To: design team. Subject: kick-off, folding camera quadcopter

Our client, a consumer brand selling to first-time pilots, wants a folding camera quadcopter with a plug-in laser turret for obstacle sensing. We build it under contract, 100,000 a year. Buyers carry it in a bag, film outdoors and indoors, and stay in the lightest drone class.

Needs:
- Mass 243 g with battery and without the turret; under 250 g ready to fly with it. It must also lift a 10 g accessory.
- Hover for 0.4 h in still air, on a 7.4 V supply and 39 W.
- Open, within 350 x 350 mm over the blades. Folded without the turret, within a 200 x 150 x 65 mm bag. No taller than 100 mm with the turret on.
- Unfolds by hand without tools, and stays unfolded against the motors' own torque.
- The camera looks anywhere from level to straight down.
- The turret covers the full circle, is eye-safe (laser class 1), and comes off by hand. The aircraft also flies without it, with no open hole.
- Holds position outdoors, and indoors without satellites.
- The battery changes by hand, fits one way only, and charges from a micro-USB B cable.
- Survives landing on one leg at five times its weight.
- Dry weather, 0 to 40 °C. Rain is excluded.

Cost: USD 45 ex works, without handset and packaging.

We are a plastics and electronics assembly house. Our toolroom charges heavily for moving slides, so each one must be argued for. Line workers use hand screwdrivers and do not solder inside a half-built aircraft; soldering stays on the bench.

---

Mass and hover time pull against each other, so I start there. Hovering at 39 W for 0.4 h takes 15.6 Wh, or 2.1 Ah at 7.4 V. Two 2,200 mAh pouch cells in series give 16.3 Wh and weigh 70 g. That leaves about 170 g for everything else.

Each rotor carries 0.6 N at 243 g. A disc of 64 mm radius needs at least T^1.5/√(2ρA) = 2.6 W for that, or 10.5 W for four, so 39 W allows for real blades, motors and electronics. A 100 mm rotor would raise the ideal figure to 13.4 W. With the same losses the aircraft would draw about 50 W and land after 0.33 h. I take 128 mm rotors, 190 mm apart across and 186 mm along, which makes 318 x 314 mm over the blades.

With an assumed thrust coefficient of 0.1, hover needs about 8,200 rpm, and 12,000 rpm gives 1.3 N a rotor. That is twice the weight even at 259 g, with turret and accessory. Top speed takes about 12 mN m, which is the rating of a bought 1503 outrunner driving directly. That leaves no continuous margin at top speed, but hover uses under half of it.

**Four arms that must fold in one layer**

Hinges at the flanks look simplest. To reach these rotor positions, though, the front arms would be 72 mm long and the rear ones 83 mm, on hinges 106 mm apart. Folded toward each other they need 179 mm with their motor cups, so one pair must lie over the other. From an arm's underside to the top of the blade roots is 26.5 mm. Two such layers on a 26 mm leg make 79 mm, and the bag allows 65.

So fixed forks stand out from the body, moulded with its two shells, and each arm hinges in the round end of its fork. The arms shrink to 48.5 mm from hinge to rotor. They swing 130°, front ones back and rear ones forward, and the folded cups lie in one layer, about 11 mm apart at the lugs on their ends. The blades pivot freely and fold back over the arms. The folded size is about 181 x 132 x 57 mm.

Each hinge is an 8 mm post of the lower shell in a plain bore with 0.25 mm of play. At this price a bearing has no place in a joint turned by hand. A screw from below ties the post to the upper shell, so both sheets of the fork carry the arm.

A motor's reaction can reach 20 N mm about the hinge. A friction joint would loosen with wear, and a locking button adds pieces. I use a stainless leaf spring in the arm, whose nose rides on the post. The V-grooves lie 8° past the stops, so the nose never reaches the bottom and keeps pressing the arm home. With 11.5 N on the nose, the moment is 11.5 × tan 32° × 5.1 mm = 37 N mm before friction. The spring force is an estimate to be tested.

The speed controller sits in the arm. On the central board it would send three motor phases and two lamp wires through each hinge; this way only plus, minus and throttle pass. They wind onto the hub at 6 to 7 mm radius, which takes 14 to 16 mm over 130°, and a bow holds 16 mm or more of slack.

One arm design and its mirror image serve all four corners. The leg is moulded with the cover that closes the arm. A one-leg landing at 259 g is 12.7 N, acting 56 mm from the hinge. At 10 mm from the hinge the open channel has a section modulus near 45 mm³, so the stress is 12.7 × 46 / 45 = 13 MPa, a third of the 40 or so at which ABS yields. Nearer the hub the arm is cut for spring and wires; the stress there must still be worked out, and the arm drop-tested.

**A nose that tilts and a turret that turns**

A stabilised gimbal would use up the price and the mass, so the camera tilts on one axis. A 6 mm gear motor lies inside the housing on the tilt axis, with its shaft held in the left cheek. Its peak is 25 mN m, while a camera of under 6 g, even 5 mm out of balance, needs 0.3. The 700:1 gearing holds the angle, and a potentiometer reports it. The ribbon leaves at the back in a loop 22 mm long, of which looking down takes 18.

For obstacles, four fixed range modules would cost four times as much and see four directions. One class 1 module turning above the rotors sees all round: its axis is 80.5 mm above the floor and the blades end near 57. An endless drive needs a slip ring. Instead a 180° sub-micro servo turns a 28-tooth wheel against a 14-tooth pinion, which gives 360°. The leads twist inside the hollow spindle. If all 14 g of the turret sat at 15 mm radius, reaching 360°/s in 0.05 s would take 0.4 mN m; the head has 7 at peak.

Two snap hooks hold the turret. Rooted on its floor they would be 5.1 mm long and strain 1.5 × 1.15 × 0.5 / 5.1² = 3.3%. I hang them from small bows 4.1 mm higher, which makes them 9.2 mm long from root to catch and brings the strain to 1.0%. Without the turret, a cover with hooks of its own takes its place.

**Body, battery and wiring**

The airframe is ABS with 1 mm walls. At this volume injection moulding is plain, and ABS takes thread-forming screws without inserts. Walls of 1.5 mm would add roughly 20 g to the shells and break the mass limit. Ten screws from below close the body. The blades are nylon with 30% glass, as they need stiffness in thin sections.

The pack slides 5 mm forward onto ledges under the body. Its left lugs are 8 mm long and its right ones 5.5, so it cannot go in reversed. A tongue of the lower shell, 27 mm long and 1.2 thick, drops behind it; lifting that by 2 mm takes about 0.8 N. The lid's lugs need slides in the mould, which I accept because the alternative is windows over the cells. The nose is drawn forward, so its upright screw holes need two side pins. The other body and turret mouldings open straight; the edges of the arms' slots lean 3° for that.

Full throttle draws 14 A and a run-up 20 A. The connector has two 10 A blades a pole, and the cells give 22 A at 10 C. The flight board lies above the battery. The satellite receiver with compass sits under the top shell, and a downward camera in the belly serves indoor flight. Leads between the built-up units are soldered at one end on the bench and plugged in on the line. Plugs of unlike leads differ in their number of ways or their pitch.

Assembly starts with complete arms, camera, turret and pack. The lower shell takes the nose, board and belly unit, then the arms drop onto their posts. The top shell is plugged in while it lies beside the body, and closed. Turret, blades and pack follow. For service the same screws open it from below, and each blade comes off with one screw.

**Check against the brief**

- Mass: the pieces sum to about 237 g with the cover in the turret's place, against 243, and 249 g with the turret. The leads and the parts on the boards, which are drawn bare, come on top. The arms' eight supply cores alone, 1.3 mm thick and some 0.8 m in all, weigh over a gram, so under 250 g is missed, and 243 g isn't shown. The rest must be added up, the excess taken off the shells or turret, and the aircraft weighed.
- Accessory: lifted, with thrust to be tested. With the turret as well, 259 g leaves the light class. Question to the buyer: may it fly only with the cover on, at 237 + 10 = 247 g, if leads and board parts add under 3 g, or the excess is saved elsewhere?
- Hover: (16.3 - 0.7) Wh / 39 W = 0.40 h, without margin, and with the pack drained almost flat. That hovering takes no more than 39 W isn't shown; the draw must be measured. On an empty pack the aircraft falls, so the flight board must land it by itself. After 0.4 h only 0.7 Wh is left, a minute's hover from a nearly flat pack, and any larger reserve misses the 0.4 h. The flight board's software, not in the model yet, must therefore keep the aircraft within 50 m of its starting height, and bring it down at 2 m/s once charge or voltage shows 0.7 Wh left. That takes 50 / 2 = 25 s and 39 × 25 / 3600 = 0.27 Wh. Whether a nearly flat pack still gives this, at 0 °C too, must be tested before release.
- Open 318 x 314 mm against 350 x 350, folded about 181 x 132 x 57 against 200 x 150 x 65, height with turret 88.5 against 100: met.
- Arms: opened without tools, met; held open by 37 against 20 N mm, spring force to be tested.
- Camera range: met, 0 to 90° between stops.
- Turret: class 1 met. Full circle met on paper, 180° × 28 / 14 = 360°, but only if the servo gives its whole travel, to be measured. Removal by hand is estimated at 10 N, to be tested. No open hole: met, but for clearances of up to 0.6 mm. The bare cover would leave a slit of about 1.6 x 11 mm over each of its hooks, so a film 0.2 mm thick is stuck on it and bridges them. The nail notch behind it, 10 mm wide, would open under its edge, so a rib between the cover's rear posts reaches down to the socket's floor and parts the two. It leaves the nail 2 mm of edge to lift.
- Position holding: equipment provided. The compass lies 12 mm above a board carrying 14 A, so this is to be tested. Half of that passes under it to the rear arms. In a single track this half makes 0.2 × 7 / 12 = 0.12 mT, about twice the Earth's field, so plus and minus must overlie each other in neighbouring layers of the board, whose tracks aren't drawn yet. At 0.2 mm apart they leave 0.12 × 0.2 / 12 = 0.002 mT.
- Battery: tool-free, one way round and micro-USB B met. The socket opens through the lid, so the pack must come out to charge.
- One-leg landing: not shown until the stress at the hub is worked out; to be tested.
- Dry use, 0 to 40 °C: unsealed, as rain is excluded; temperature to be tested.
- USD 45: not costed; parts, moulds and labour must be priced before release. The single-axis camera, geared servo, plain hinges, mirrored arms and insert-free ABS serve it.
- Slides and soldering: two moulds have side movements, and all soldering is on the bench. Every screw takes a hand screwdriver.

design.py (build123d, millimetres) builds the pieces and their assembly, and ends with product, the parts list, where each made piece names the folder of its shop programs. Its other words: bodies: what moves as one, the first standing still; joins: how the copies of a body hold; joints: a tree, each at 0 in the pose drawn; after: joints that move first; holds_by: the pair that keeps a setting, or hand, or load; stops: copies that meet at the end of a range; couples: gears, screws, belts and cables; cables: drawn only; order: each copy with the way it comes from, and how far; show: about six seconds of the product at work; beside: lies by the product; bends: pressed aside as the other moves; yearly: how many are made in a year; spec: the ratings, loads, sizes and flows of such a product; drives: what moves each axis; tools: tool points with their payload; balances: it walks, flies, swims or balances. Part 1 of 3:

FILE: design.py
"""Folding camera quadcopter with a plug-in laser turret. The nose points to -y; the aircraft's left is +x."""

import math
from functools import cache

from build123d import *


# ---------------------------------------------------------------- mouldings and screws
WALL, SMALL_WALL = 1, 1.1  # of the airframe, and of the camera's and the head's housings
DRAFT = 1
PIN_DRAFT = 0.6  # on bosses and cored holes
SHUT_OFF = 3  # on the edges of windows and notches, where the halves of the mould shut on each other
CORNER = 0.5  # the radius of inside corners between walls
VESTIGE = 0.7  # the room for a gate's stub
GAP = 0.1  # between pieces that are fixed to each other
PLAY = 0.25  # in plain bearings, on the diameter
CASE_SCREW, SMALL_SCREW = 1.7, 1.4
CASE_BOSS, SMALL_BOSS = 3.8, 3.2
PILOT = 0.8  # of the screw's diameter
WELL = 4.1  # takes a PH0 driver
SUNK_HEAD = 2.6  # countersunk head of the small screw

# ---------------------------------------------------------------- body
SEAM, UNDERSIDE = 33, 27
# y; the valley's edge x, z; the ridge x, z; the shoulder x, z, radius; half width at the seam
HOOD = [
    (-104, 14, 45.4, 17.9, 47.2, 27.3, 46.6, 3, 30),
    (-87, 14, 49.2, 17.5, 51.4, 28.3, 50.7, 3, 32.4),
    (-70, 14, 52, 17, 54.2, 29, 52.8, 3.5, 33.9),
    (-54, 14, 54, 16.8, 56, 29.2, 53.6, 4, 34.7),
    (-38, 13.8, 55.4, 16.6, 56.9, 28.6, 53.2, 4.5, 34.8),
    (-22, 13.4, 56.3, 16.4, 57, 26.4, 51, 6, 33.4),
    (-10, 13, 56.4, 16.1, 56.6, 23.6, 46.5, 9, 29.5),
    (3, 13, 56.1, 15.9, 56, 22.2, 43, 12, 25.4),
    (25, 13, 54.8, 15.7, 54.6, 21.4, 41, 12, 24.2),
    (50, 13, 52.7, 15.5, 52.5, 20.2, 40, 12, 23.4),
    (68, 13, 50.7, 15.3, 50.5, 19, 39.5, 12, 23),
]
HOOD_STEP = 8
RIDGE_R, KEEL_R, KEEL_IN = 1, 1.6, 0.5
FACET = 114.8  # x - y on the 45 degree faces beside the nose
TAIL = 64.5
# y, z: brow, chin, underside and tail from the side
BROW = [(-94.4, 60), (-100.3, 43.8)]
CHIN = [(-100.4, 42.6), (-90.5, 34), (-83, 30.9), (-72, 27), (-66, 24.8)]
STERN = [(TAIL - 0.4, 24.8), (TAIL, SEAM), (62.5, 44, 10), (54.5, 60)]
NOSE_BACK, CHIN_Z = -82, 31
NOSE_SEAM = [(14.3, 42.7), (17.3, 46.2), (27, 48.7), (30.4, 36), (31, 25)]  # x, z
EYE_MOUTH = [(17.2, 44.6, 0.5), (26.6, 47.3, 1.2), (29.3, 37.4, 1.2), (24.6, 36.4, 1.2)]  # x, z on the facet
EYE_FLOOR = [(22.4, 43.6, 1), (26.2, 45.2, 1), (27.4, 40.8, 1), (23.8, 40, 1)]
EYE_DEEP = 4
EYE_SEAM, NOSE_SLIT = [(30.6, 34.9), (29, 33.6), (26, 34.1), (19.6, 39.6), (18.6, 39.6)], (12.9, 40.5, 1.8)  # x, z of the groove under each funnel; x, z and length of the slit in the chin
SEAM_W, SEAM_DEEP = 0.6, 0.25
LAMP_X, LAMP_Y, LAMP_Z = 24.8, -81.9, 42.6
NOSE_SCREW, NOSE_TAB_Z, NOSE_TAB_T = (10, -77.5), 35, 1.6
VENTS = [(4, 9, 42.6), (18, 8, 43.1), (32, 7, 43.6)]  # y, length, height of the sill
VENT_X, VENT_SKEW, VENT_LINTEL = 17.8, 1, 47
SHELL_SCREWS, SHELL_BOSS_Z = [(25.6, -70.5), (24.5, -31)], 46.2
ROOT_SCREW, ROOT_BOSS_Z = (26, 45.8), 31.8  # at the rear forks' roots
ROOT_WALL_Y, ROOT_WEB_W = (30, 38), 4.4  # the hull's wall runs in to the one across each root; a web ties the screw's boss to it
POD_X, POD_FRONT, POD_BACK, POD_Z, POD_IN = 21, -71, -27.5, 11.6, 1.6
POD_MOUTH, POD_RELIEF = 12.6, (16.4, 15)  # half widths of the opening in its floor, and of the wider length between the screws
POD_MOUTH_BACK, POD_GATE, POD_GATE_D = -35, (0, -33), 3  # behind the opening, the floor takes the shell's gate
BELLY_SCREWS = [(14.5, -40), (14.5, -61)]
AERIAL_Y, AERIAL_Z, AERIAL_L, AERIAL_W, AERIAL_T = -49, 21, 32, 7, 0.2  # on the pod's left wall
BAY_X, BAY_FRONT, BAY_Z, BAY_HOLE, BAY_HOLE_W = 17, -18.3, 29.5, (13, 23), 3
BUTTON_X, BUTTON_W, BUTTON_H, BUTTON_FLANGE, BUTTON_TRAVEL = 11, 8, 2.6, 1.1, 0.25  # in the tail, beside the battery's latch
BUTTON_BACK, BUTTON_END = TAIL - WALL - 0.6, TAIL + 0.7  # its flange's back has end play under the leaning tail, so that the switch is never held pressed

# ---------------------------------------------------------------- forks and arms; u runs from the hinge to the motor
FRONT_HINGE, FRONT_SWEEP, FRONT_LEVEL = (54, -67.3), -32.5, 29
REAR_HINGE, REAR_SWEEP, REAR_LEVEL = (53, 68.8), 30, 26
FOLD = 130
FOLDED_STOP = 18  # its rib begins so far along the arm
FORK_R, FORK_LONG, FORK_TAPER, FORK_TOP, FORK_UNDER, FORK_ROOT_X = 10.3, 44, 2.8, 13, 3, 22
GROOVE_R, GROOVE_W, GROOVE_DEEP = 4.6, 1, 0.3
POST_D, COLLAR_D, POST_WEB_Z, SPIGOT_D = 8, 11, 4.8, 4
ARM_L, ARM_R, ARM_H, ARM_TAPER, ARM_TAIL = 48.5, 9, 9.5, 3, 5
HUB_D, LEAD_WAY, MOUTH_U = 10.5, 3.9, 2.5  # the lead's way round the hub is that high, and open up to that u
TAIL_WALL, TAIL_WEBS = 1.5, [(-4.7, -3.5), (-1.3, 1.5)]  # the flank and the webs (from u, to u) that take the open stop's load
DASHES, DASH_IN = (20, 26, 32), 2.4
CUP_D, CUP_H, CUP_R, CUP_BORE, CUP_FLOOR = 24.4, 14, 1.6, 19.6, 10.3
LUG_U, LUG_D, LUG_H = 12.8, 4.6, 7.5
LEG_SCREWS = [(13, 5), (ARM_L, 8.7)]
LEG_TOP, LEG_FOOT = (2.4, 10.3, 4.3), (5.1, 9.9, 3.3)  # u from the motor, and half width
LEG_COLLAR = 6.5  # u from the motor where the leg's collar begins
LEG_GATE_W = 1.8  # on the outer edge of its cover
PAD_H, PAD_STEM, PAD_DEEP, PAD_SQUEEZE = 1, 2.2, 3, 0.4
LENS_U, LENS_D, LENS_T = 23.5, 6, 1.2
LEAF_T, LEAF_W, LEAF_L, LEAF_U, LEAF_R, LEAF_BEND, LEAF_NOSE = 0.3, 4.5, 15.1, 4.9, 1.2, 48, 1.6
LEAF_SPAN, LEAF_STEM = 14.2, 6.6  # between its ribs, and across the stem that carries its nose
LEAF_NOTCH = 2  # the radius with which the stem runs into the wings
# The post's V-grooves lie past the stops, so the leaf's nose stays on a flank: its 11.5 N press the arm on its stop with 37 N mm before friction, against the motor's peak of 20.
DETENT_DEEP, DETENT_HALF, DETENT_OVER = 0.9, 66, 8  # depth, half angle, and degrees past each stop
DAMPER_BORE, DAMPER_D, DAMPER_T = 11.2, 15.5, 3  # foam, squeezed to 2.5 between the fork's roof and the arm against rattle
ESC_U, ESC_L, ESC_W, ESC_Z, ESC_T, ESC_RIBS = 15.6, 36, 10.8, 3.6, 0.8, (19, 34)
PHASE_U, PHASE_PITCH = ARM_L - 7, 2.4

# ---------------------------------------------------------------- motors and blades
BELL_D, MOTOR_H, STATOR_D, STATOR_H, SHAFT_D = 18, 11, 15, 3, 2
MOTOR_PCD, MOTOR_THREAD, MOTOR_BASE = 9, 2, 3  # M2 on a circle of 9
MOTOR_SEAT, MOTOR_HEAD = 2, 5  # the floor's thickness under each screw, and its washer head
PIVOT_R, PIVOT_Z, PIVOT_THREAD = 5, 12.2, 2.2
ROOT_D, ROOT_H, ROOT_RECESS, SHOULDER_D = 7, 4, 1, 2.6
# span; leading edge, trailing edge; pitch angle; thickness; height
BLADE = [
    (2.7, 1.7, -1.7, 12, 2.2, 2),
    (6, 3, -3.2, 19, 1.7, 2.2),
    (12, 4.8, -6.3, 20, 1.2, 2.7),
    (20, 5.8, -8.8, 17.5, 1, 3),
    (30, 5.6, -9, 14.5, 0.9, 3.2),
    (40, 4.6, -7.8, 12, 0.85, 3.3),
    (50, 3.3, -5.8, 10, 0.8, 3.4),
    (56, 2.4, -4.2, 9, 0.8, 3.4),
    (59, 0.8, -3.2, 9, 0.8, 3.4),
]
CAMBER, BLADE_STEP = 0.04, 3
BLADE_WALL, BLADE_NOSE, BLADE_TAIL, BLADE_LAND = 0.8, 0.2, 1, 0.3  # the least wall that fills, between an elliptic nose of that share of the chord and a tail that tapers to its land
SWING_LEAD, SWING_TRAIL = 135, 131.5  # from straight out until that edge meets the other blade's root

# ---------------------------------------------------------------- camera and belly
TILT_Y, TILT_Z, TILT_RANGE = -89, 17.2, 90
CAM_X, CAM_Z, CAM_FACE, CAM_BACK, CAM_R = 12.6, 8.8, 9.6, 9.4, 3.4  # about the tilt axis
WINDOW_W, WINDOW_H, WINDOW_T, WINDOW_R = 21.6, 14.2, 0.5, 2.4
LENS_X, LENS_BORE, PUPIL, MODULE_W = -5.6, 6.4, 4.4, 8
CAM_SCREWS = [(3, 5.8), (3, -5.8)]  # x, z
RIBBON_W, RIBBON_T, RIBBON_Z, RIBBON_SILL = 6.6, 0.15, -3.8, 21.5  # 21 ways at 0.3; its slot in the camera's back, and its notch in the wall behind
TRUNNION_D, TRUNNION_END = 7, 14.3
TILT_LUG_R, TILT_LUG_T, JAW_END, JAW_T, JAW_UP = 5.2, 1.6, 19, 1.7, 1.5  # the camera's stop, and the jaws on the gear motor's shaft
GEAR_MOTOR_D, GEAR_MOTOR_L, GEAR_HEAD_L, TILT_SHAFT, TILT_FLAT = 6, 18, 5.4, 2, 0.5
GEAR_HEAD_W, SENSOR_T, SENSOR_HUB = 6.4, 2.2, 3.6  # the potentiometer on the shaft is as wide as the gear head
CHEEK_R, CHEEK_X0, CHEEK_X1, CHEEK_SCREW = 8.8, 12.9, 18.3, 5.7
CHEEK_DISCS = [(7, 19.6), (5, 20.6)]  # radius, x
CHEEK_BOSS, JAW_BOSS = 2.6, 1.7  # how far the boss reaches behind its screw; less before the jaws, where it leaves room for the mould's steel
CHEEK_RIBS, CHEEK_RIB_T, CHEEK_RIB_W, CHEEK_RIB_UP = (13, 16.5), 1, 1.1, 1.5  # they locate the cap: y on the inner and the outer wall
BELLY_X, BELLY_BACK, BELLY_TAB = 17.6, -30, (10, 1)
BEAD_X, BEAD_W, BEAD_H, BEAD_FRONT, BEAD_BACK = 14, 6, 1.5, -70, -36
SLOTS, SLOT_PITCH, SLOT_W = 7, 2.7, 1.2
RECESS_W, RECESS_L, RECESSES = 3, 4, [(-51.3, 7, 4), (-66.4, 4, 3)]  # round each screw; y, length and width of two more in the left bead
EYE_DOWN_Y, EYE_DOWN_D, EYE_DOWN_H, DOWN_MODULE = -45, 12, 2, 6.5
VIDEO_W, VIDEO_L, VIDEO_Y, VIDEO_Z, VIDEO_SCREWS = 24, 28, -52, 16.5, [(9.6, -63.5), (-9.6, -40.5)]

# ---------------------------------------------------------------- turret and its socket
SOCKET_R, SOCKET_Y, SOCKET_BACK, SOCKET_Z = 14.4, -46.5, -18.4, 50.7
HOOK_Y, HOOK_L, HOOK_X, HOOK_ROOT_X, HOOK_T, HOOK_BARB, HOOK_Z = -41, 10, 13, 12.9, 1, 0.5, 45.6
HOOK_RISE, HOOK_BOW, HOOK_SLOT = 4.1, 1.3, 1.25
COVER_SLOPE, TURRET_SLOPE = 45, 55  # of the catching faces, from the pull: about 10 N free each piece
COVER_POSTS, COVER_POST_H, COVER_RIM_H, COVER_HOOK_H = 6.4, 4.4, 1.7, 8.1
COVER_FILM, COVER_RIB = 0.2, 0.9  # thicknesses: the film bridges the slits over the cover's hooks, and the rib parts the nail's notch from the socket
NICK_W, NICK_L, NICK_Z = 10, 3.5, 53.6  # behind the socket, a nail reaches under the cover's edge
PAN_Y, PAN_RANGE = -45, 180
BASE_BAND, BASE_TOP, BASE_TOP_R, BASE_TOP_BACK, RING_D, RING_Z = 59, 67, 11, -25, 19, 69.5
BASE_SCREWS = [(8.2, -51.5), (9.5, -25)]
MODULE, SPINDLE_TEETH, WHEEL_TEETH, SHIFT, BACKLASH, GEAR_Z, GEAR_H = 0.5, 14, 28, 0.3, 0.08, 62.6, 2.6
SPINDLE_D, STEM_D, SPINDLE_BORE, SPINDLE_FLAT, PRESS = 5.8, 5, 2.2, 2.1, 0.08
SERVO_Y = PAN_Y + MODULE * (SPINDLE_TEETH + WHEEL_TEETH) / 2
SERVO_L, SERVO_W, SERVO_Z, SERVO_TOP, SERVO_EAR_Z, SERVO_SHAFT, SERVO_FLAT = 13.5, 6.4, 49, 61.5, 56, 2.6, 0.9
SERVO_MID = SERVO_Y + (SERVO_L - SERVO_W) / 2
SERVO_SCREWS = [(0, SERVO_MID + s * (SERVO_L / 2 + 2.2)) for s in (-1, 1)]
DOCK_Y, DOCK_L, DOCK_W, DOCK_COLLAR, DOCK_PINS, DOCK_PITCH = -49, 7.2, 2.4, 3, 5, 1.27
HEAD_X, HEAD_FRONT, HEAD_BACK, HEAD_Z, HEAD_H, HEAD_R, NECK_D = 11.5, -53.5, -30, 80.5, 8, 3.5, 14
EAR_X, EAR_FRONT, EAR_BACK, EAR_UP, EAR_DOWN, EAR_SCREW = 15.6, -45, -34.5, 4.5, 6.5, (13.1, -42.4)
FACE_W, FACE_H, FACE_R, FACE_T, FLANGE_T = 19.4, 12.8, 2.4, 1, 0.9
OPTICS = [(3.2, 10.8), (-5.8, 4.4)]  # x and diameter of the receiver's and the laser's lens
LASER_Z, LASER_SCREWS = 77, (6, -35.3)

# ---------------------------------------------------------------- battery and boards
PACK_X, PACK_FRONT, PACK_BACK, PACK_Z, PACK_SLIDE = 20.8, -27.2, 61, 9.5, 5
PACK_TOP = UNDERSIDE - GAP
PACK_RIM, PACK_PLATE = PACK_TOP - WALL, BAY_Z - 2 * GAP
PACK_SCREWS = [(18.3, -24.7), (18.3, 58.5)]
PACK_HOOK_X, PACK_HOOKS, PACK_HOOK_L = 18.9, (-12, 28), (8, 5.5)  # the left lugs are longer than the right ones, so that a pack turned round finds no way in
PLATE_BACK, GRIP_Y, GRIP_L, GRIP_H, GRIP_T = 55.4, 8.5, 7, 7, 0.8
LATCH_ROOT, LATCH_END, LATCH_W, LATCH_T, LATCH_BARB = 39, 66, 8, 1.2, 0.7
CELL_W, CELL_L, CELL_T, CELL_Y, CELL_PITCH = 37, 65, 7, 24, 7
PLUG_X, PLUG_W, PLUG_Z, PLUG_H, BLADE_PITCH = 6.5, 11, 20.2, 5, 2.5
POLES = ("minus", "plus")  # from right to left, two blades each: the pack's board, the plug's leads and the flight board all follow this
PLUG_SCREWS = [(PLUG_X + s * 8, -31) for s in (-1, 1)]
USB_AT, CHARGE_LAMP_AT = (-7, -22), (-0.9, -24.4)  # micro-USB B, upright
CHARGER_X, CHARGER_FRONT, CHARGER_BACK, CHARGER_T, CHARGER_SCREW = 16.4, -25.6, -10.4, 0.8, (14.2, -13)
BOARD_X, BOARD_FRONT, BOARD_BACK, BOARD_Z, BOARD_T, BOARD_HOLE = 16.5, -20, 61.3, 34.6, 0.8, 2
BOARD_SCREWS, BOARD_REST = [(13.5, -17), (13.5, 41.6)], (15, 57.5)
GPS_Y, GPS_W, GPS_Z = 22, 18, 52.4

tan = lambda degrees: math.tan(math.radians(degrees))
sin = lambda degrees: math.sin(math.radians(degrees))
cos = lambda degrees: math.cos(math.radians(degrees))
pairs = lambda spots: [(s * x, y) for x, y in spots for s in (1, -1)]
across = lambda spots: [(u, s * v) for u, v in spots for s in (1, -1)]


# ---------------------------------------------------------------- drafted features
def spot(u, v, w, axis):
    """A point of an outline (u, v) that lies at w along the axis."""
    return Vector(*{"Z": (u, v, w), "Y": (u, w, v), "X": (w, u, v)}[axis])


def corners(points):
    """Each corner (u, v, radius) of a closed outline, with the directions that enter and leave it."""
    flat = [Vector(p[0], p[1]) for p in points]
    return [(p, (p - flat[k - 1]).normalized(), (flat[(k + 1) % len(flat)] - p).normalized(), points[k][2] if len(points[k]) > 2 else 0) for k, p in enumerate(flat)]


def outline(points, w=0, axis="Z"):
    """A closed wire through the corners, each rounded by its radius."""
    edges, ends, place = [], [], lambda p: spot(p.X, p.Y, w, axis)
    for p, a, b, r in corners(points):
        half = math.radians(a.get_angle(b)) / 2
        ends.append((p - a * (r * math.tan(half)), p + (b - a).normalized() * (r / math.cos(half) - r) if r else None, p + b * (r * math.tan(half))))
    for (start, middle, end), after in zip(ends, ends[1:] + ends[:1]):
        if middle is not None:
            edges.append(Edge.make_three_point_arc(place(start), place(middle), place(end)))
        if (after[0] - end).length > 1e-6:
            edges.append(Edge.make_line(place(end), place(after[0])))
    return Wire(edges)


def inset(points, by):
    """The outline moved inward, with concentric corners."""
    found = corners(points)
    hand = math.copysign(1, sum(a.cross(b).Z / (1 + a.dot(b)) ** 0.5 for _, a, b, _ in found))
    moved = []
    for p, a, b, r in found:
        q = p + Vector(-a.Y - b.Y, a.X + b.X) * (hand * by / (1 + a.dot(b)))
        moved.append((q.X, q.Y, r and max(r - by * math.copysign(1, hand * a.cross(b).Z), 0.2)))
    return moved


def rect(u0, u1, v0, v1, r=0):
    return [(u0, v0, r), (u1, v0, r), (u1, v1, r), (u0, v1, r)]


def around(u, v, long, wide, r=0):
    return rect(u - long / 2, u + long / 2, v - wide / 2, v + wide / 2, r)


def both(half):
    """An outline that is symmetric about u = 0, from its half."""
    return [*half, *((-p[0], *p[1:]) for p in half[::-1] if p[0])]


def lobe(r, back, taper):
    """A tongue along u that ends in a round of radius r about the origin, and widens toward u = -back."""
    tip, root = r * tan(45 - taper / 2), r / math.cos(math.radians(taper)) + back * tan(taper)
    return [(-back, -root), (r, -tip, r), (r, tip, r), (-back, root)]


def stack(levels, axis="Z"):
    """A solid with straight flanks through (outline, w) levels."""
    return Solid.make_loft([outline(points, w, axis) for points, w in levels], ruled=True)


def rounded(solid, w, r, axis="Z"):
    """The solid with the edges of its end at w rounded."""
    return solid.fillet(r, [e for e in solid.edges() if all(abs(getattr(e @ t, axis) - w) < 1e-4 for t in (0, 0.5, 1))])


def prism(points, w0, w1, axis="Z", draft=DRAFT, edge=0):
    """The outline at w0, drawn to w1 with draft; edge rounds its far end."""
    if draft:
        solid = stack([(points, w0), (inset(points, abs(w1 - w0) * tan(draft)), w1)], axis)
    else:
        solid = Solid.extrude(Face(outline(points, w0, axis)), spot(0, 0, w1 - w0, axis))
    return rounded(solid, w1, edge, axis) if edge else solid


def turned(profile, at=(0, 0), axis="Z"):
    """The profile (radius, w) revolved about the axis through at."""
    section = Face(outline(profile, 0, "Y"))
    return Plane(spot(*at, 0, axis), z_dir=spot(0, 0, 1, axis)).location * Solid.revolve(section, 360, Axis.Z)


def post(at, d, w0, w1, axis="Z", draft=PIN_DRAFT, lead=0):
    """A round boss or core pin of diameter d at w0, drafted toward w1; lead chamfers its far end."""
    r, way = d / 2 - abs(w1 - w0) * tan(draft), math.copysign(1, w1 - w0)
    end = [(r, w1 - way * lead), (r - lead, w1)] if lead else [(r, w1)]
    return turned([(0, w0), (d / 2, w0), *end, (0, w1)], at, axis)


def pilot(at, screw, w0, deep, axis="Z"):
    """The cored hole for a thread-forming screw, with its lead-in; deep is signed."""
    r, way = PILOT * screw / 2, math.copysign(1, deep)
    return turned([(0, w0 - way * 0.1), (r + 0.25, w0 - way * 0.1), (r, w0 + way * 0.3), (r - abs(deep) * tan(PIN_DRAFT), w0 + deep), (0, w0 + deep)], at, axis)


def well(at, screw, mouth, seat, end, axis="Z", d=WELL):
    """A screw's counterbore from its mouth to the head's seat, and its free hole on to the end."""
    r, free = d / 2, screw / 2 + 0.15
    return turned([(0, mouth), (r + abs(seat - mouth) * tan(PIN_DRAFT), mouth), (r, seat), (free, seat), (free, end), (0, end)], at, axis)


def sunk(at, face, end):
    """The countersunk free hole of a small screw, from the face of its head to the end."""
    r, free, way = SUNK_HEAD / 2, SMALL_SCREW / 2 + 0.1, math.copysign(1, end - face)
    return turned([(0, face - way), (r, face - way), (r, face), (free, face + way * (r - free)), (free, end), (0, end)], at)


def boss(at, d, root, end, axis="Z", lead=0):
    """A drafted boss that is d across at its free end."""
    return post(at, d + 2 * abs(end - root) * tan(PIN_DRAFT), root, end, axis, lead=lead)


def block(x0, x1, y0, y1, z0, z1):
    return prism(rect(x0, x1, y0, y1), z0, z1, draft=0)


def sides(*solids):
    """Features of the left side, and their twins on the right."""
    return [twin for solid in solids for twin in (solid, solid.mirror(Plane.YZ))]


def common(solid, *others):
    for other in others:
        solid = max(solid.intersect(other).solids(), key=lambda s: s.volume)
    return solid


def join(*solids):
    add(list(solids))


def cut(*solids):
    add(list(solids), mode=Mode.SUBTRACT)


def eased(rows, step):
    """Rows at even steps of their first number, on curves through the given ones that never overshoot."""
    rates = [[(v - u) / (b[0] - a[0]) for u, v in zip(a, b)] for a, b in zip(rows, rows[1:])]
    slopes = [rates[0], *([2 * p * q / (p + q) if p * q > 0 else 0 for p, q in zip(a, b)] for a, b in zip(rates, rates[1:])), rates[-1]]
    count, found = round((rows[-1][0] - rows[0][0]) / step), []
    for i in range(count + 1):
        s = rows[0][0] + i * (rows[-1][0] - rows[0][0]) / count
        k = min(sum(r[0] <= s for r in rows), len(rows) - 1) - 1
        h = rows[k + 1][0] - rows[k][0]
        t = (s - rows[k][0]) / h
        found.append([(1 + 2 * t) * (1 - t) ** 2 * a + t * (1 - t) ** 2 * h * p + t * t * (3 - 2 * t) * b + t * t * (t - 1) * h * q for a, b, p, q in zip(rows[k], rows[k + 1], slopes[k], slopes[k + 1])])
    return found


# ---------------------------------------------------------------- the body's skin; with a wall, the room behind it
@cache
def hood(wall=0):
    """The faceted top, from the seam up."""
    wires = []
    for y, vx, vz, rx, rz, sx, sz, r, half in eased(HOOD, HOOD_STEP):
        past = 2 * wall
        section = both([(vx, vz), (rx, rz, max(RIDGE_R, wall + CORNER)), (sx, sz, r), (half + past * (half - sx) / (sz - SEAM), SEAM - past)])
        wires.append(outline(inset(section, wall), y, "Y"))
    return Solid.make_loft(wires)


@cache
def hull(wall=0):
    """The shallow tray under the seam."""
    wires = []
    for y, *_, half in eased(HOOD, HOOD_STEP):
        past = 2 * wall
        section = both([(half + past * KEEL_IN / (SEAM - UNDERSIDE), SEAM + past), (half - KEEL_IN, UNDERSIDE, KEEL_R)])
        wires.append(outline(inset(section, wall), y, "Y"))
    return Solid.make_loft(wires)


@cache
def facets(wall=0, chin=True):
    """What the nose's facets, the chin and the tail leave of the body."""
    plan = prism(inset(both([(5, 5 - FACET), (45, 45 - FACET), (45, 75)]), wall), SEAM - 10, 62)
    return common(plan, prism(inset(BROW + (CHIN if chin else [(-102, CHIN[-1][1])]) + STERN, wall), -50, 50, "X", 0))


def nose_room(gap=0, back=NOSE_BACK):
    return prism(inset(both(NOSE_SEAM), gap), -110, back - gap, "Y", 0)


def at_forks(feature):
    """A feature(level), drawn about the hinge of an arm that folds anticlockwise, at all four forks."""
    front = Location((*FRONT_HINGE, 0), FRONT_SWEEP) * feature(FRONT_LEVEL)
    rear = Location((*REAR_HINGE, 0), REAR_SWEEP) * feature(REAR_LEVEL).mirror(Plane.XZ)
    return sides(front, rear)


def fork_outline(wall=0):
    return inset(lobe(FORK_R, FORK_LONG, FORK_TAPER), wall)


def upper_forks(wall=0):
    forks = at_forks(lambda level: prism(fork_outline(wall), SEAM - wall, level + FORK_TOP - wall, edge=CORNER if wall else 1.6))
    return [common(f, block(*sorted(math.copysign(x, f.center().X) for x in (15, 80)), -90, 90, 20, 50)) for f in forks]


def fork_ramps(wall=0):
    """The slopes from the rear forks up to the flanks."""
    top, foot = REAR_LEVEL + FORK_TOP, FORK_ROOT_X + 5
    slope = prism([(x - wall, z - wall) for x, z in [(foot + 1, top - 0.8), (foot - 11, top + 5.8), (foot - 11, top - 0.8)]], 20, TAIL - 3 - wall, "Y", 0)
    return sides(common(slope, Location((*REAR_HINGE, 0), REAR_SWEEP) * prism(fork_outline(wall + 0.5), SEAM, 50, draft=2)))


def lower_forks(wall=0):
    forks = at_forks(lambda level: prism(fork_outline(wall), SEAM + wall, level - FORK_UNDER + wall, edge=0 if wall else 1.2))
    outboard = prism(rect(FORK_ROOT_X - 0.2 + wall, 80, -90, 90), SEAM + 2, 20)
    forks = [common(f, outboard if f.center().X > 0 else outboard.mirror(Plane.YZ)) for f in forks]
    return [rounded(f, min(v.Z for v in f.vertices()), CORNER) for f in forks] if wall else forks


def fork_slot(level):
    """The arm's way through a fork, from stop to stop."""
    touch = Vector(cos(FOLD + 90 - ARM_TAPER), sin(FOLD + 90 - ARM_TAPER)) * ARM_R
    far = touch + Vector(cos(FOLD - ARM_TAPER), sin(FOLD - ARM_TAPER)) * 26
    way = [(-ARM_TAIL, -14), (14, -14), (14, far.Y), (far.X, far.Y), (touch.X, touch.Y), (-ARM_TAIL, touch.Y)]
    sill, lintel = level - GAP, level + ARM_H + GAP
    opened = inset(way, -max(SEAM - sill, lintel - SEAM) * tan(SHUT_OFF))
    return stack([(way, sill), (opened, SEAM), (way, lintel)])


def open_stop(root):
    """The rib behind the arm's tail."""
    return prism(rect(-ARM_TAIL - 1.6, -ARM_TAIL, -FORK_R + 0.4, -ARM_R + 1), root, SEAM)


def folded_stop(root):
    """The rib that the folded arm's flank lies on."""
    rib = prism(rect(FOLDED_STOP, FORK_LONG, ARM_R, ARM_R + WALL), root, SEAM).rotate(Axis.Z, FOLD - ARM_TAPER)
    return common(rib, prism(fork_outline(0.6), root, SEAM))


def socket_outline(gap=0, r=SOCKET_R, y=SOCKET_Y, back=SOCKET_BACK, corner=4):
    return inset([(v, y - u, rest[0] if rest else corner) for u, v, *rest in lobe(r, back - y, 2)], gap)


def button_hole(way):
    hole = both([(BUTTON_W / 2 + 0.2, SEAM - way), (BUTTON_W / 2 + 0.15, SEAM + way * (BUTTON_H / 2 + 0.15), 1)])
    return prism([(BUTTON_X + x, *rest) for x, *rest in hole], TAIL - 1.8, TAIL + 1, "Y", 0)


def vent_outline(y, long, x0=0, x1=5):
    return [(VENT_X + x, y + end + x * VENT_SKEW) for x, end in ((x0, 0), (x1, 0), (x1, long), (x0, long))]


def nick_outline(wall=0):
    return inset(rect(-NICK_W / 2, NICK_W / 2, SOCKET_BACK - 2, SOCKET_BACK + NICK_L, 1.5), -wall)


def top_pockets(wall=0):
    """The turret's socket with its nick, and the vents, which open upward."""
    vents = [prism(inset(vent_outline(y, long), -wall), sill - wall, 60, draft=-2) for y, long, sill in VENTS]
    socket = rounded(prism(socket_outline(-wall), SOCKET_Z - wall, 60, draft=-DRAFT), SOCKET_Z - wall, CORNER + wall)
    return [socket, prism(nick_outline(wall), NICK_Z - wall, 60, draft=-2), *sides(*vents)]


def vent_windows():
    return sides(*(prism(vent_outline(y - 0.1, long + 0.2, -2.4, 0.3), sill - 2, VENT_LINTEL, draft=SHUT_OFF) for y, long, sill in VENTS))


def hook_slots():
    """The hooks' ways through the socket's floor, which open downward."""
    return sides(prism(rect(HOOK_X - HOOK_T - 1.2, HOOK_X + GAP, HOOK_Y - HOOK_L / 2 - 0.4, HOOK_Y + HOOK_L / 2 + 0.4), HOOK_Z - GAP, SOCKET_Z + GAP, draft=0.5))


def top_windows():
    """The servo's and the connector's ways through the socket's floor, which open upward."""
    servo = prism(around(0, SERVO_MID, SERVO_W + 3.4, SERVO_L + 3.4, 1), SOCKET_Z + GAP, SOCKET_Z - WALL)
    return [servo, prism(around(0, DOCK_Y, DOCK_L + 0.2, DOCK_W + 0.2), SOCKET_Z + GAP, SOCKET_Z - DOCK_COLLAR, draft=0.5)]


def top_room():
    """The room under the hood, with round corners behind the brow, the facets and the tail."""
    room = common(hood(WALL), facets(WALL, chin=False))
    return room.fillet(CORNER, room.edges().filter_by(lambda e: (e @ 0.5).Z > SEAM and abs((e @ 1 - e @ 0).Y) < 20))


@cache
def make_top_shell():
    roof = lambda level: level + FORK_TOP - WALL + 0.2
    inside = [
        prism(socket_outline(-WALL - 0.2), 60, SOCKET_Z - WALL, edge=CORNER + WALL),
        prism(nick_outline(WALL + 0.2), 60, NICK_Z - WALL),
        *sides(prism(rect(HOOK_X - 0.4, HOOK_X + 1.5, HOOK_Y - HOOK_L / 2 + 0.5, HOOK_Y + HOOK_L / 2 - 0.5), SOCKET_Z, HOOK_Z)),  # skirts for the hooks
        prism(around(0, DOCK_Y, DOCK_L + 2.4, DOCK_W + 2.4, 1), SOCKET_Z, SOCKET_Z - DOCK_COLLAR),
        *sides(*(prism(inset(vent_outline(y, long), -WALL - 0.3), 56, sill - WALL) for y, long, sill in VENTS)),
        *(boss(at, CASE_BOSS, 58, SHELL_BOSS_Z) for at in pairs(SHELL_SCREWS)),
        *sides(prism(around(4, GPS_Y, 1.2, GPS_W - 3), 56, GPS_Z)),  # the receiver's bed
        *(prism(around(x, GPS_Y, 1.3, 8), 56, GPS_Z - 3) for x, _ in pairs([(GPS_W / 2 + 0.75, 0)])),
        *(prism(around(0, GPS_Y + s * (GPS_W / 2 + 0.75), 8, 1.3), 57, GPS_Z - 3) for s in (1, -1)),
    ]
    with BuildPart() as shell:
        join(common(hood(), facets()), *upper_forks(), *fork_ramps())
        cut(top_room().cut(*inside))
        cut(*upper_forks(WALL))
        cut(*fork_ramps(WALL))
        join(*(boss(at, CASE_BOSS, REAR_LEVEL + FORK_TOP - 0.2, ROOT_BOSS_Z) for at in pairs([ROOT_SCREW])))
        cut(*at_forks(fork_slot), nose_room(), button_hole(1))
        join(*at_forks(lambda level: open_stop(roof(level))), *at_forks(lambda level: folded_stop(roof(level))))
        # each hinge has a thrust ring and a spigot that enters the post
        join(*at_forks(lambda level: post((0, 0), COLLAR_D, roof(level), level + ARM_H + GAP).cut(post((0, 0), POST_D + 0.6, level + ARM_H, roof(level) + 1))))
        join(*at_forks(lambda level: boss((0, 0), SPIGOT_D, roof(level), level + POST_WEB_Z, lead=0.3)))
        cut(*at_forks(lambda level: pilot((0, 0), CASE_SCREW, level + POST_WEB_Z, 5.8)), *(pilot(at, CASE_SCREW, SHELL_BOSS_Z, 5.8) for at in pairs(SHELL_SCREWS)))
        cut(*(pilot(at, CASE_SCREW, ROOT_BOSS_Z, 5.8) for at in pairs([ROOT_SCREW])), *top_pockets())
        cut(*hook_slots(), *top_windows(), *vent_windows())
        cut(*fork_grooves())
    return shell.part


def fork_grooves():
    """The U in each fork's top, which ends short of the flank."""
    u = lambda level: prism(lobe(GROOVE_R + GROOVE_W, 40, 3.5), level + FORK_TOP - GROOVE_DEEP, level + FORK_TOP + 1, draft=0).cut(prism(lobe(GROOVE_R, 41, 3.5), 30, 51, draft=0))
    front, _, rear, _ = at_forks(u)
    return sides(common(front, block(33, 80, -90, 0, 30, 50)), common(rear, block(FORK_ROOT_X + 5.3, 80, 0, 90, 30, 50)))


def pod(wall=0):
    """The belly pod, which carries the camera."""
    top, bottom = rect(-POD_X, POD_X, POD_FRONT, POD_BACK, 3), rect(-POD_X + POD_IN, POD_X - POD_IN, POD_FRONT + 0.3, POD_BACK - 0.3, 3)
    return rounded(stack([(inset(top, wall), UNDERSIDE + 0.5 + 2 * wall), (inset(bottom, wall), POD_Z + wall)]), POD_Z + wall, 2 - wall)


def bay(wall=0):
    return prism(inset(rect(-BAY_X, BAY_X, BAY_FRONT, TAIL + 9, 1), -wall), UNDERSIDE - 1 + 1.5 * bool(wall), BAY_Z + wall)


def hull_room():
    """The room in the hull narrows at the rear forks, and leaves a whole wall across their roots."""
    (start, end), x = ROOT_WALL_Y, FORK_ROOT_X - 0.1
    plan = both([(45, -110), (45, start), (x + 3, start), (x, end, 5), (x, 75)])
    return common(hull(WALL), facets(WALL), prism(plan, SEAM + 3, UNDERSIDE + WALL - 0.05, edge=CORNER))


def root_webs():
    x, y = ROOT_SCREW
    return sides(prism(rect(FORK_ROOT_X + 0.5, x, y - ROOT_WEB_W / 2, y + ROOT_WEB_W / 2), ROOT_BOSS_Z, REAR_LEVEL - FORK_UNDER + WALL - 0.2, draft=-PIN_DRAFT))


def pod_front():
    """Where the belly housing enters the pod."""
    return prism(rect(-CHEEK_X1 - 0.6, CHEEK_X1 + 0.6, POD_FRONT - 2, POD_FRONT + 3.2), POD_Z - 1, UNDERSIDE, draft=SHUT_OFF)


def plug_notch():
    return prism(rect(PLUG_X - PLUG_W / 2 - GAP, PLUG_X + PLUG_W / 2 + GAP, POD_BACK - 3, POD_BACK + 5.2), PLUG_Z, SEAM, draft=-SHUT_OFF)


def pack_hooks():
    """Side, front and length of each of the battery's lugs."""
    return [(side, y, long) for side, long in zip((1, -1), PACK_HOOK_L) for y in PACK_HOOKS]


def hook_ways():
    """Each lug comes up through a notch in the floor, and slides forward onto the ledge beside it."""
    way = lambda side, y0, y1, z: prism(rect(*sorted((side * (BAY_X - 1), side * (PACK_HOOK_X + 0.2))), y0 - 0.2, y1 + 0.2), z, BAY_Z + WALL + 0.5, draft=-SHUT_OFF)
    return [way(side, y + start, y + long + PACK_SLIDE, z) for side, y, long in pack_hooks() for start, z in ((0, UNDERSIDE + WALL), (PACK_SLIDE, UNDERSIDE))]


def latch_way():
    """It frees the latch from the bay's roof and the tail; the top shell ends its travel."""
    return prism(rect(-LATCH_W / 2 - 1.1, LATCH_W / 2 + 1.1, LATCH_ROOT, LATCH_END + 1.2), BAY_Z, SEAM + 0.5, draft=-SHUT_OFF)


def latch():
    """A tongue whose square barb drops behind the battery's plate. A thumb lifts its end by 2 with 1 N to free the pack."""
    face, barb, top = PLATE_BACK + GAP, PACK_PLATE - LATCH_BARB, BAY_Z + LATCH_T
    profile = [(LATCH_ROOT - 2, BAY_Z), (face, BAY_Z), (face + 0.01, barb), (face + 1, barb), (face + 3.5, BAY_Z), (LATCH_END - 2.5, BAY_Z), (LATCH_END - 1.5, barb), (LATCH_END, barb, 0.4),
               (LATCH_END, top, 0.4), (LATCH_ROOT - 1, top), (LATCH_ROOT - 2, top - 0.4)]
    return prism(profile, -LATCH_W / 2, LATCH_W / 2, "X", 0)


def shell_wells():
    """The holes of the ten screws that close the body."""
    hinges = at_forks(lambda level: well((0, 0), CASE_SCREW, level - FORK_UNDER - 1, level + POST_WEB_Z - WALL, level + POST_WEB_Z))
    roots = [well(at, CASE_SCREW, REAR_LEVEL - FORK_UNDER - 1, ROOT_BOSS_Z - WALL, ROOT_BOSS_Z) for at in pairs([ROOT_SCREW])]
    return [*hinges, *roots, *(well(at, CASE_SCREW, UNDERSIDE - 2, SHELL_BOSS_Z - WALL, SHELL_BOSS_Z) for at in pairs(SHELL_SCREWS))]


def hinge_post(level):
    """The arm's pivot, with a detent groove for open and for folded. The open one flares at the top, and takes the leaf's nose as the arm comes down."""
    r, floor, top = POST_D / 2, level - FORK_UNDER + WALL - 0.2, level + ARM_H - 0.3
    pivot = turned([(0, floor), (COLLAR_D / 2, floor), (COLLAR_D / 2, level - GAP), (r + 0.04, level - GAP), (r - 0.04, top - 0.6), (r - 0.6, top),
                    (SPIGOT_D / 2 + 0.25, top), (SPIGOT_D / 2 + 0.15, top - 0.4), (SPIGOT_D / 2 + 0.1, level + POST_WEB_Z), (0, level + POST_WEB_Z)])
    vee = [(r - DETENT_DEEP, 0, 0.8), *across([(r + 1, (DETENT_DEEP + 1) * tan(DETENT_HALF))])]
    grooves = [prism(vee, level + WALL - 0.2, level + ARM_H, draft=0).rotate(Axis.Z, a) for a in (-DETENT_OVER, FOLD + DETENT_OVER)]
    return pivot.cut(*grooves, post((LEAF_U + LEAF_MID - LEAF_NOSE, 0), 2, top - 1.4, top + 0.2, draft=-25))


@cache
def make_lower_shell():
    deck, ring = BAY_Z + WALL, POD_Z + WALL
    floor = lambda level: level - FORK_UNDER + WALL - 0.2
    with BuildPart() as shell:
        join(common(hull(), facets()), *lower_forks(), pod())
        cut(hull_room().cut(bay(WALL)))
        cut(*lower_forks(WALL))
        cut(pod(WALL), bay())
        cut(*at_forks(fork_slot), nose_room(), button_hole(-1), pod_front(), plug_notch(), latch_way(), *hook_ways())
        join(*at_forks(lambda level: open_stop(floor(level))), *at_forks(lambda level: folded_stop(floor(level))))
        join(*at_forks(hinge_post), latch())
        join(*(boss(at, WELL + 2 * WALL, UNDERSIDE + WALL - 0.2, SHELL_BOSS_Z) for at in pairs(SHELL_SCREWS)))
        join(*(boss(at, WELL + 2 * WALL, REAR_LEVEL - FORK_UNDER + 1, ROOT_BOSS_Z) for at in pairs([ROOT_SCREW])), *root_webs())
        join(*(boss(at, CASE_BOSS, deck - 0.2, BOARD_Z) for at in pairs(BOARD_SCREWS)), *sides(prism(around(*BOARD_REST, WALL, 3), BOARD_Z, deck - 0.2, draft=-DRAFT)))
        join(*(common(boss(at, CASE_BOSS, UNDERSIDE, NOSE_TAB_Z), facets(WALL / 2)) for at in pairs([NOSE_SCREW])))
        join(*(boss(at, SMALL_BOSS, ring - 0.2, ring + 3.4) for at in pairs(BELLY_SCREWS)))
        join(*(prism(rect(x - 1.9, x + 1.9, y - 1.9, POD_BACK - 0.8, 1.2), ring - 0.2, PLUG_Z) for x, y in PLUG_SCREWS))
        with BuildSketch(Plane.XY.offset(BAY_Z)):
            with Locations(*pairs([BAY_HOLE])):
                Rectangle(BAY_HOLE_W, BAY_HOLE_W)
        extrude(amount=WALL, mode=Mode.SUBTRACT)
        with BuildSketch(Plane.XY.offset(POD_Z)):
            add(Face(outline(rect(-POD_MOUTH, POD_MOUTH, POD_FRONT - 2, POD_MOUTH_BACK, 1.5))))
            with Locations((0, (BELLY_SCREWS[0][1] + BELLY_SCREWS[1][1]) / 2)):
                RectangleRounded(2 * POD_RELIEF[0], POD_RELIEF[1], 1.5)
        extrude(amount=WALL + 0.1, mode=Mode.SUBTRACT)
        cut(*shell_wells())
        cut(*(pilot(at, CASE_SCREW, BOARD_Z, -4.5) for at in pairs(BOARD_SCREWS)), *(pilot(at, CASE_SCREW, NOSE_TAB_Z, -3.9) for at in pairs([NOSE_SCREW])))
        cut(*(pilot(at, SMALL_SCREW, POD_Z, 3.6) for at in pairs(BELLY_SCREWS)), *(pilot(at, SMALL_SCREW, PLUG_Z, -4.5) for at in PLUG_SCREWS))
    return shell.part


def funnel(wall=0):
    """The left lamp's funnel, lofted square to its facet."""
    level = lambda points, k, out: (inset([((2 * x - k) / 2**0.5, z, r) for x, z, r in points], -wall), -k / 2**0.5 + out)
    return stack([level(EYE_MOUTH, FACET, -0.1), level(EYE_FLOOR, FACET - EYE_DEEP, wall)], "Y").rotate(Axis.Z, 45)


def nose_grooves():
    band = EYE_SEAM + [(x, z - SEAM_W) for x, z in EYE_SEAM[::-1]]
    return sides(*(prism(points, -110, NOSE_BACK - 1, "Y", 0).cut(facets(SEAM_DEEP)) for points in (band, around(*NOSE_SLIT, SEAM_W))))


@cache
def make_nose():
    x, y = NOSE_SCREW
    with BuildPart() as nose:
        join(common(facets(), nose_room(GAP)).cut(facets(WALL)))
        join(*sides(common(funnel(WALL), facets(0.3), nose_room(GAP, NOSE_BACK + 4))))
        join(*sides(common(boss((LAMP_X, LAMP_Z), 6, LAMP_Y - 8, LAMP_Y, "Y"), facets(0.5))))
        join(*sides(common(prism(around(x, NOSE_TAB_Z + NOSE_TAB_T / 2, 5.6, NOSE_TAB_T), -96, y + 2.6, "Y", 0.5), facets(0.3))))  # screw tabs
        cut(*sides(funnel()), block(-40, 40, -100, NOSE_BACK, UNDERSIDE, CHIN_Z), *nose_grooves())
        cut(*sides(turned([(0, LAMP_Y + 3), (2.1, LAMP_Y + 3), (2.05, LAMP_Y - 1), (1.55, LAMP_Y - 1), (1.55, LAMP_Y - 7), (0, LAMP_Y - 7)], (LAMP_X, LAMP_Z), "Y")))
        with Locations(*((x, y, NOSE_TAB_Z) for x, y in pairs([NOSE_SCREW]))):
            Cylinder(CASE_SCREW / 2 + 0.15, 6, mode=Mode.SUBTRACT)
    return nose.part


def make_power_button():
    """It lies in the tail's seam."""
    with BuildPart() as button:
        with BuildSketch(Plane.XZ.offset(-BUTTON_BACK)):
            with Locations((BUTTON_X, SEAM)):
                RectangleRounded(BUTTON_W + 2.4, BUTTON_H + 1.4, 1)  # flange behind the wall
        extrude(amount=BUTTON_FLANGE)
        with BuildSketch(Plane.XZ.offset(-BUTTON_BACK)):
            with Locations((BUTTON_X, SEAM)):
                RectangleRounded(BUTTON_W, BUTTON_H, 1)
        extrude(amount=BUTTON_BACK - BUTTON_END, taper=DRAFT)
        fillet(button.edges().group_by(Axis.Y)[-1], 0.4)
    return button.part


def hook_taper(root, catch):
    """A hook narrows toward its barb."""
    return prism(around(HOOK_X, HOOK_Y, 10, HOOK_L), root, catch + math.copysign(2.3, catch - root), draft=SHUT_OFF)


def hook(root, catch, slope):
    """A snap hook of the turret or of the cover, from its root to its catching face, which slopes so that a hand can pull it out."""
    way, inner, reach = math.copysign(1, catch - root), HOOK_X - HOOK_T, HOOK_BARB + GAP
    profile = [(inner - 0.25, root), (HOOK_ROOT_X, root), (HOOK_X, catch), (HOOK_X + reach, catch + way * reach / tan(slope)), (HOOK_X + reach, catch + way * (reach + 0.3)), (HOOK_X - 0.1, catch + way * 2.2), (inner, catch + way * 2.2)]
    return common(prism(profile, HOOK_Y - HOOK_L, HOOK_Y + HOOK_L, "Y", 0), hook_taper(root, catch))


def make_socket_cover():
    """Its outer face lies on z = 0."""
    with BuildPart() as cover:
        with BuildSketch():
            add(Face(outline(socket_outline(GAP))))
            with Locations(*pairs([(HOOK_ROOT_X + 2, HOOK_Y)])):
                Rectangle(4, HOOK_L + 1, mode=Mode.SUBTRACT)  # windows over the barbs
        extrude(amount=WALL)
        with BuildSketch(Plane.XY.offset(WALL)):
            with Locations((0, SOCKET_Y)):
                Circle(SOCKET_R - 0.9)
                Circle(SOCKET_R - 2, mode=Mode.SUBTRACT)
            split(bisect_by=Plane.XZ.offset(-SOCKET_Y + 6))
        extrude(amount=COVER_RIM_H)
        join(*sides(hook(WALL, WALL + COVER_HOOK_H, COVER_SLOPE)))
        join(prism(around(0, SOCKET_BACK - 2.6, 2 * COVER_POSTS - 3, COVER_RIB), WALL, WALL + COVER_POST_H, draft=PIN_DRAFT))  # from post to post
        for at in pairs([(COVER_POSTS, SOCKET_BACK - 2.6)]):
            join(boss(at, 4, WALL, WALL + COVER_POST_H))
            cut(post(at, 2.1, WALL + COVER_POST_H, WALL))
    return cover.part


def make_cover_film():
    """Its adhesive face is z = 0."""
    with BuildPart() as film:
        join(prism(socket_outline(2 * GAP), -COVER_FILM, 0, draft=0))
    return film.part


# ---------------------------------------------------------------- arms: the hinge is the origin, the underside z = 0
def arm_half(u):
    return ARM_R / cos(ARM_TAPER) - u * tan(ARM_TAPER)


def arm_outline(wall=0):
    return inset([(-u, v, *r) for u, v, *r in lobe(ARM_R, ARM_L, -ARM_TAPER)], wall)


def arm_room(wall=WALL):
    """The channel and the room under the motor."""
    return [prism(arm_outline(wall), 0, ARM_H - wall), post((ARM_L, 0), CUP_D - 2 * wall, 0, CUP_FLOOR - wall, draft=DRAFT)]


def wire_mouth():
    """The lead passes the hub on the side that the arm folds away from, and winds onto it in folding; the mouth is open over all that turn.
    The flank runs on over it as a rim, and carries the stop's load round to the tail."""
    arch = prism([(-15, 0), (MOUTH_U + LEAD_WAY * tan(SHUT_OFF), 0), (MOUTH_U, LEAD_WAY, 1.5), (-15, LEAD_WAY)], -ARM_R, 15, "Y", 0)
    return common(arch, prism(rect(-14, MOUTH_U + 1, TAIL_WALL - GAP - ARM_R, 14), 0, ARM_H, draft=SHUT_OFF))


def motor_screws():
    return [(ARM_L + MOTOR_PCD / 2 * cos(a), MOTOR_PCD / 2 * sin(a)) for a in (0, 120, 240)]


def leaf_seat():
    """Two ribs behind the leaf's ends, and two cheeks of the hub before it. The flanks hold it lengthwise within 0.1."""
    front, back, roof = LEAF_U - LEAF_T / 2 - 0.05, LEAF_U + LEAF_T / 2, ARM_H - WALL + 0.2
    ribs = [prism(rect(back + 0.04, back + 1.4, *sorted((s * LEAF_SPAN / 2, s * (arm_half(LEAF_U) - 0.7)))), LEAD_WAY, roof, draft=-0.5) for s in (1, -1)]
    return ribs + [prism(rect(2, front, *sorted((s * LEAF_STEM / 2, s * (LEAF_STEM / 2 + 1.1)))), roof, LEAD_WAY, draft=0.5) for s in (1, -1)]


def gate_niche():
    """The stub of the leg's gate lies in it; the lug thickens the cup's wall there."""
    edge = ARM_L + CUP_D / 2 - WALL - GAP
    return prism(rect(edge - 1, edge + VESTIGE, -LEG_GATE_W / 2 - 0.5, LEG_GATE_W / 2 + 0.5, CORNER), 0, WALL + 0.5)

@cache
def make_arm_a():
    """The arm that folds anticlockwise: front left and rear right."""
    roof, cup_roof, seat = ARM_H - WALL + 0.2, CUP_FLOOR - WALL + 0.2, CUP_FLOOR - MOTOR_SEAT
    with BuildPart() as arm:
        join(prism(arm_outline(), 0, ARM_H, edge=1.3))
        join(prism([(-ARM_TAIL, -arm_half(-ARM_TAIL) + 0.02), (0, -arm_half(0) + 0.02), (0, -3), (-ARM_TAIL, -3)], 0, ARM_H - 0.2))  # the tail, which is the open stop
        join(rounded(post((ARM_L, 0), CUP_D, 0, CUP_H, draft=DRAFT), CUP_H, CUP_R))
        join(turned([(0, 0), (LUG_D / 2, 0), (LUG_D / 2 - 0.1, LUG_H - 3.3), (LUG_D / 2 - 0.5, LUG_H - 3), (LUG_D / 2 - 0.55, LUG_H - 0.5, 0.4), (0, LUG_H)], (ARM_L + LUG_U, 0)))
        cut(*arm_room(), gate_niche())
        join(prism(rect(0.3 - ARM_TAIL, MOUTH_U + 0.7, 0.6 - ARM_R, TAIL_WALL + GAP - ARM_R), 0, roof, draft=-0.5))
        cut(wire_mouth())
        cut(post((ARM_L, 0), CUP_BORE, CUP_FLOOR, CUP_H + 1, draft=-DRAFT))
        # the hub, with a window for the detent leaf; above the lead's way, two webs tie it to the tail
        join(boss((0, 0), HUB_D, roof, 0))
        join(*(prism(rect(u0, u1, 0.6 - ARM_R, -1), LEAD_WAY, roof, draft=-0.5) for u0, u1 in TAIL_WEBS))
        cut(prism(rect(2, 8, -LEAF_STEM / 2, LEAF_STEM / 2), 0, ARM_H - WALL, draft=0.5))
        join(*leaf_seat())
        cut(turned([(0, 0), (POST_D / 2 + 0.55, 0), (POST_D / 2 + PLAY / 2 + 0.04, 0.4), (POST_D / 2 + PLAY / 2 - 0.04, ARM_H), (0, ARM_H)]))
        # bosses for the leg's screws, and ribs that hold the speed controller
        for u, v in across(LEG_SCREWS):
            wall = CUP_D / 2 - 0.8 if u == ARM_L else arm_half(u) - 0.7
            join(prism(rect(u - SMALL_BOSS / 2, u + SMALL_BOSS / 2, *sorted((v - math.copysign(SMALL_BOSS / 2, v), math.copysign(wall - 0.1, v))), 0.8), WALL, cup_roof if u == ARM_L else roof, draft=-0.5))
            cut(pilot((u, v), SMALL_SCREW, WALL, 4.5))
        for u, s in across([(u, 1) for u in ESC_RIBS]):
            edge, wall = ESC_W / 2, arm_half(u) - 0.7
            join(prism(rect(u - 0.5, u + 0.5, *sorted((s * (edge - 0.5), s * wall))), ESC_Z - 0.6, roof, draft=-0.5))
            join(prism(rect(u - 0.55, u + 0.55, *sorted((s * (edge - 1.2), s * (edge - 0.3)))), ESC_Z + ESC_T, roof, draft=-0.5))
        # the motor's screws bear on pads, which a rib ties to the cup's wall
        join(*(boss(at, MOTOR_HEAD + 0.6, cup_roof, seat) for at in motor_screws()), prism(around(ARM_L - 0.4, 0, 2, 2 * LEG_SCREWS[1][1] - 2), seat, cup_roof, draft=-0.5))
        with BuildSketch(Plane.XY.offset(CUP_FLOOR)):
            with Locations(*motor_screws()):
                Circle(MOTOR_THREAD / 2 + 0.1)
            with Locations((ARM_L, 0)):
                Circle(2)  # clears the shaft's clip
            with Locations((PHASE_U, 0)):
                SlotCenterToCenter(2 * PHASE_PITCH, 2, rotation=90)  # the phase wires' way
        extrude(amount=-MOTOR_SEAT, mode=Mode.SUBTRACT)
        with BuildSketch(Plane.XY.offset(ARM_H)):
            for u, s in across([(u, 1) for u in DASHES]):
                with Locations((u, s * (arm_half(u) - DASH_IN))):
                    Rectangle(3, 1, rotation=-s * ARM_TAPER)
        extrude(amount=-0.3, mode=Mode.SUBTRACT)
    return arm.part


def make_arm_b():
    with BuildPart() as arm:
        mirror(make_arm_a(), about=Plane.XZ)
    return arm.part


def leg_section(size):
    return rect(ARM_L + size[0], ARM_L + size[1], -size[2], size[2], 1)


def leg_room(level, wall=WALL):
    end = PAD_H - level
    share = (PAD_DEEP + 0.5 + wall) / -end
    low = [foot + (top - foot) * share for top, foot in zip(LEG_TOP, LEG_FOOT)]
    return stack([(inset(leg_section(LEG_TOP), wall), WALL), (inset(leg_section(low), wall), end + PAD_DEEP + 0.5 + wall)])


FOOT_U = ARM_L + (LEG_FOOT[0] + LEG_FOOT[1]) / 2


def leg(level):
    """The arm's lower cover, with a leg that reaches the floor from that level."""
    end = PAD_H - level
    with BuildPart() as cover:
        with BuildSketch():
            Polygon(*[(u, s * (arm_half(u) - WALL - GAP)) for u, s in ((3.4, -1), (ARM_L, -1), (ARM_L, 1), (3.4, 1))], align=None)
            with Locations((ARM_L, 0)):
                Circle(CUP_D / 2 - WALL - GAP)
            Circle(HUB_D / 2 + 0.15, mode=Mode.SUBTRACT)
            with Locations((LENS_U, 0)):
                Circle(LENS_D / 2 + 0.05, mode=Mode.SUBTRACT)
        extrude(amount=WALL)
        with BuildSketch(Plane.XY.offset(WALL)):
            with Locations(*across([(u, ESC_W / 2 - 1.2) for u in ESC_RIBS])):
                Rectangle(1.6, 1.2)  # pads under the speed controller
        extrude(amount=ESC_Z - WALL)
        join(stack([(leg_section(LEG_TOP), 0), (leg_section(LEG_FOOT), end)]))
        # a collar and two gussets carry the leg's load to the cup's wall and floor
        r, top, start = CUP_D / 2 - WALL - GAP - 0.05, CUP_FLOOR - WALL - GAP, ARM_L + LEG_COLLAR
        join(common(turned([(r - 1.3, WALL), (r, WALL), (r - 0.14, top), (r - 1.2, top)], (ARM_L, 0)), prism(rect(start, ARM_L + CUP_D, -CUP_D, CUP_D), WALL, CUP_H)))
        join(*(prism(around(ARM_L + 6.75, v, 6.1, WALL + 0.2), WALL, top - 2, draft=0.6) for v in (LEG_TOP[2] - 0.45, 0.45 - LEG_TOP[2])))
        cut(leg_room(level), post((FOOT_U, 0), PAD_STEM, end, end + PAD_DEEP + 0.4, lead=0.2))
        cut(*(sunk(at, 0, WALL) for at in across(LEG_SCREWS)))
    return cover.part


def make_front_leg():
    return leg(FRONT_LEVEL)


def make_rear_leg():
    return leg(REAR_LEVEL)


def make_foot_pad():
    with BuildPart() as pad:
        with BuildSketch():
            RectangleRounded(LEG_FOOT[1] - LEG_FOOT[0] - 0.8, 2 * LEG_FOOT[2] - 1, 0.8)
        extrude(amount=PAD_H)
        fillet(pad.edges().group_by(Axis.Z)[0], 0.4)
        with BuildSketch(Plane.XY.offset(PAD_H)):
            Circle((PAD_STEM + PAD_SQUEEZE) / 2)
        extrude(amount=PAD_DEEP)
        chamfer(pad.edges().group_by(Axis.Z)[-1], 0.5)
    return pad.part


def make_lamp_lens():
    r = LENS_D / 2
    with BuildPart() as lens:
        with BuildSketch(Plane.XZ):
            add(Face(outline([(0, -LENS_T), (r, -LENS_T, 1.8), (r, WALL), (r + 0.7, WALL), (r + 0.7, WALL + LENS_T), (r - 1.15, WALL + LENS_T), (r - LENS_T, 0, 0.6), (0, 0)])))
        revolve(axis=Axis.Z)
    return lens.part


LEAF_MID = LEAF_R + LEAF_T / 2
LEAF_SLOPE = (LEAF_NOSE - 2 * LEAF_MID * (1 - cos(LEAF_BEND))) / sin(LEAF_BEND)
LEAF_FLAT = LEAF_L / 2 - 2 * LEAF_MID * sin(LEAF_BEND) - LEAF_SLOPE * cos(LEAF_BEND)
LEAF_H = ARM_H - 2 * (WALL + GAP)  # the stem stands on the leg's cover, and the lead passes under the wings
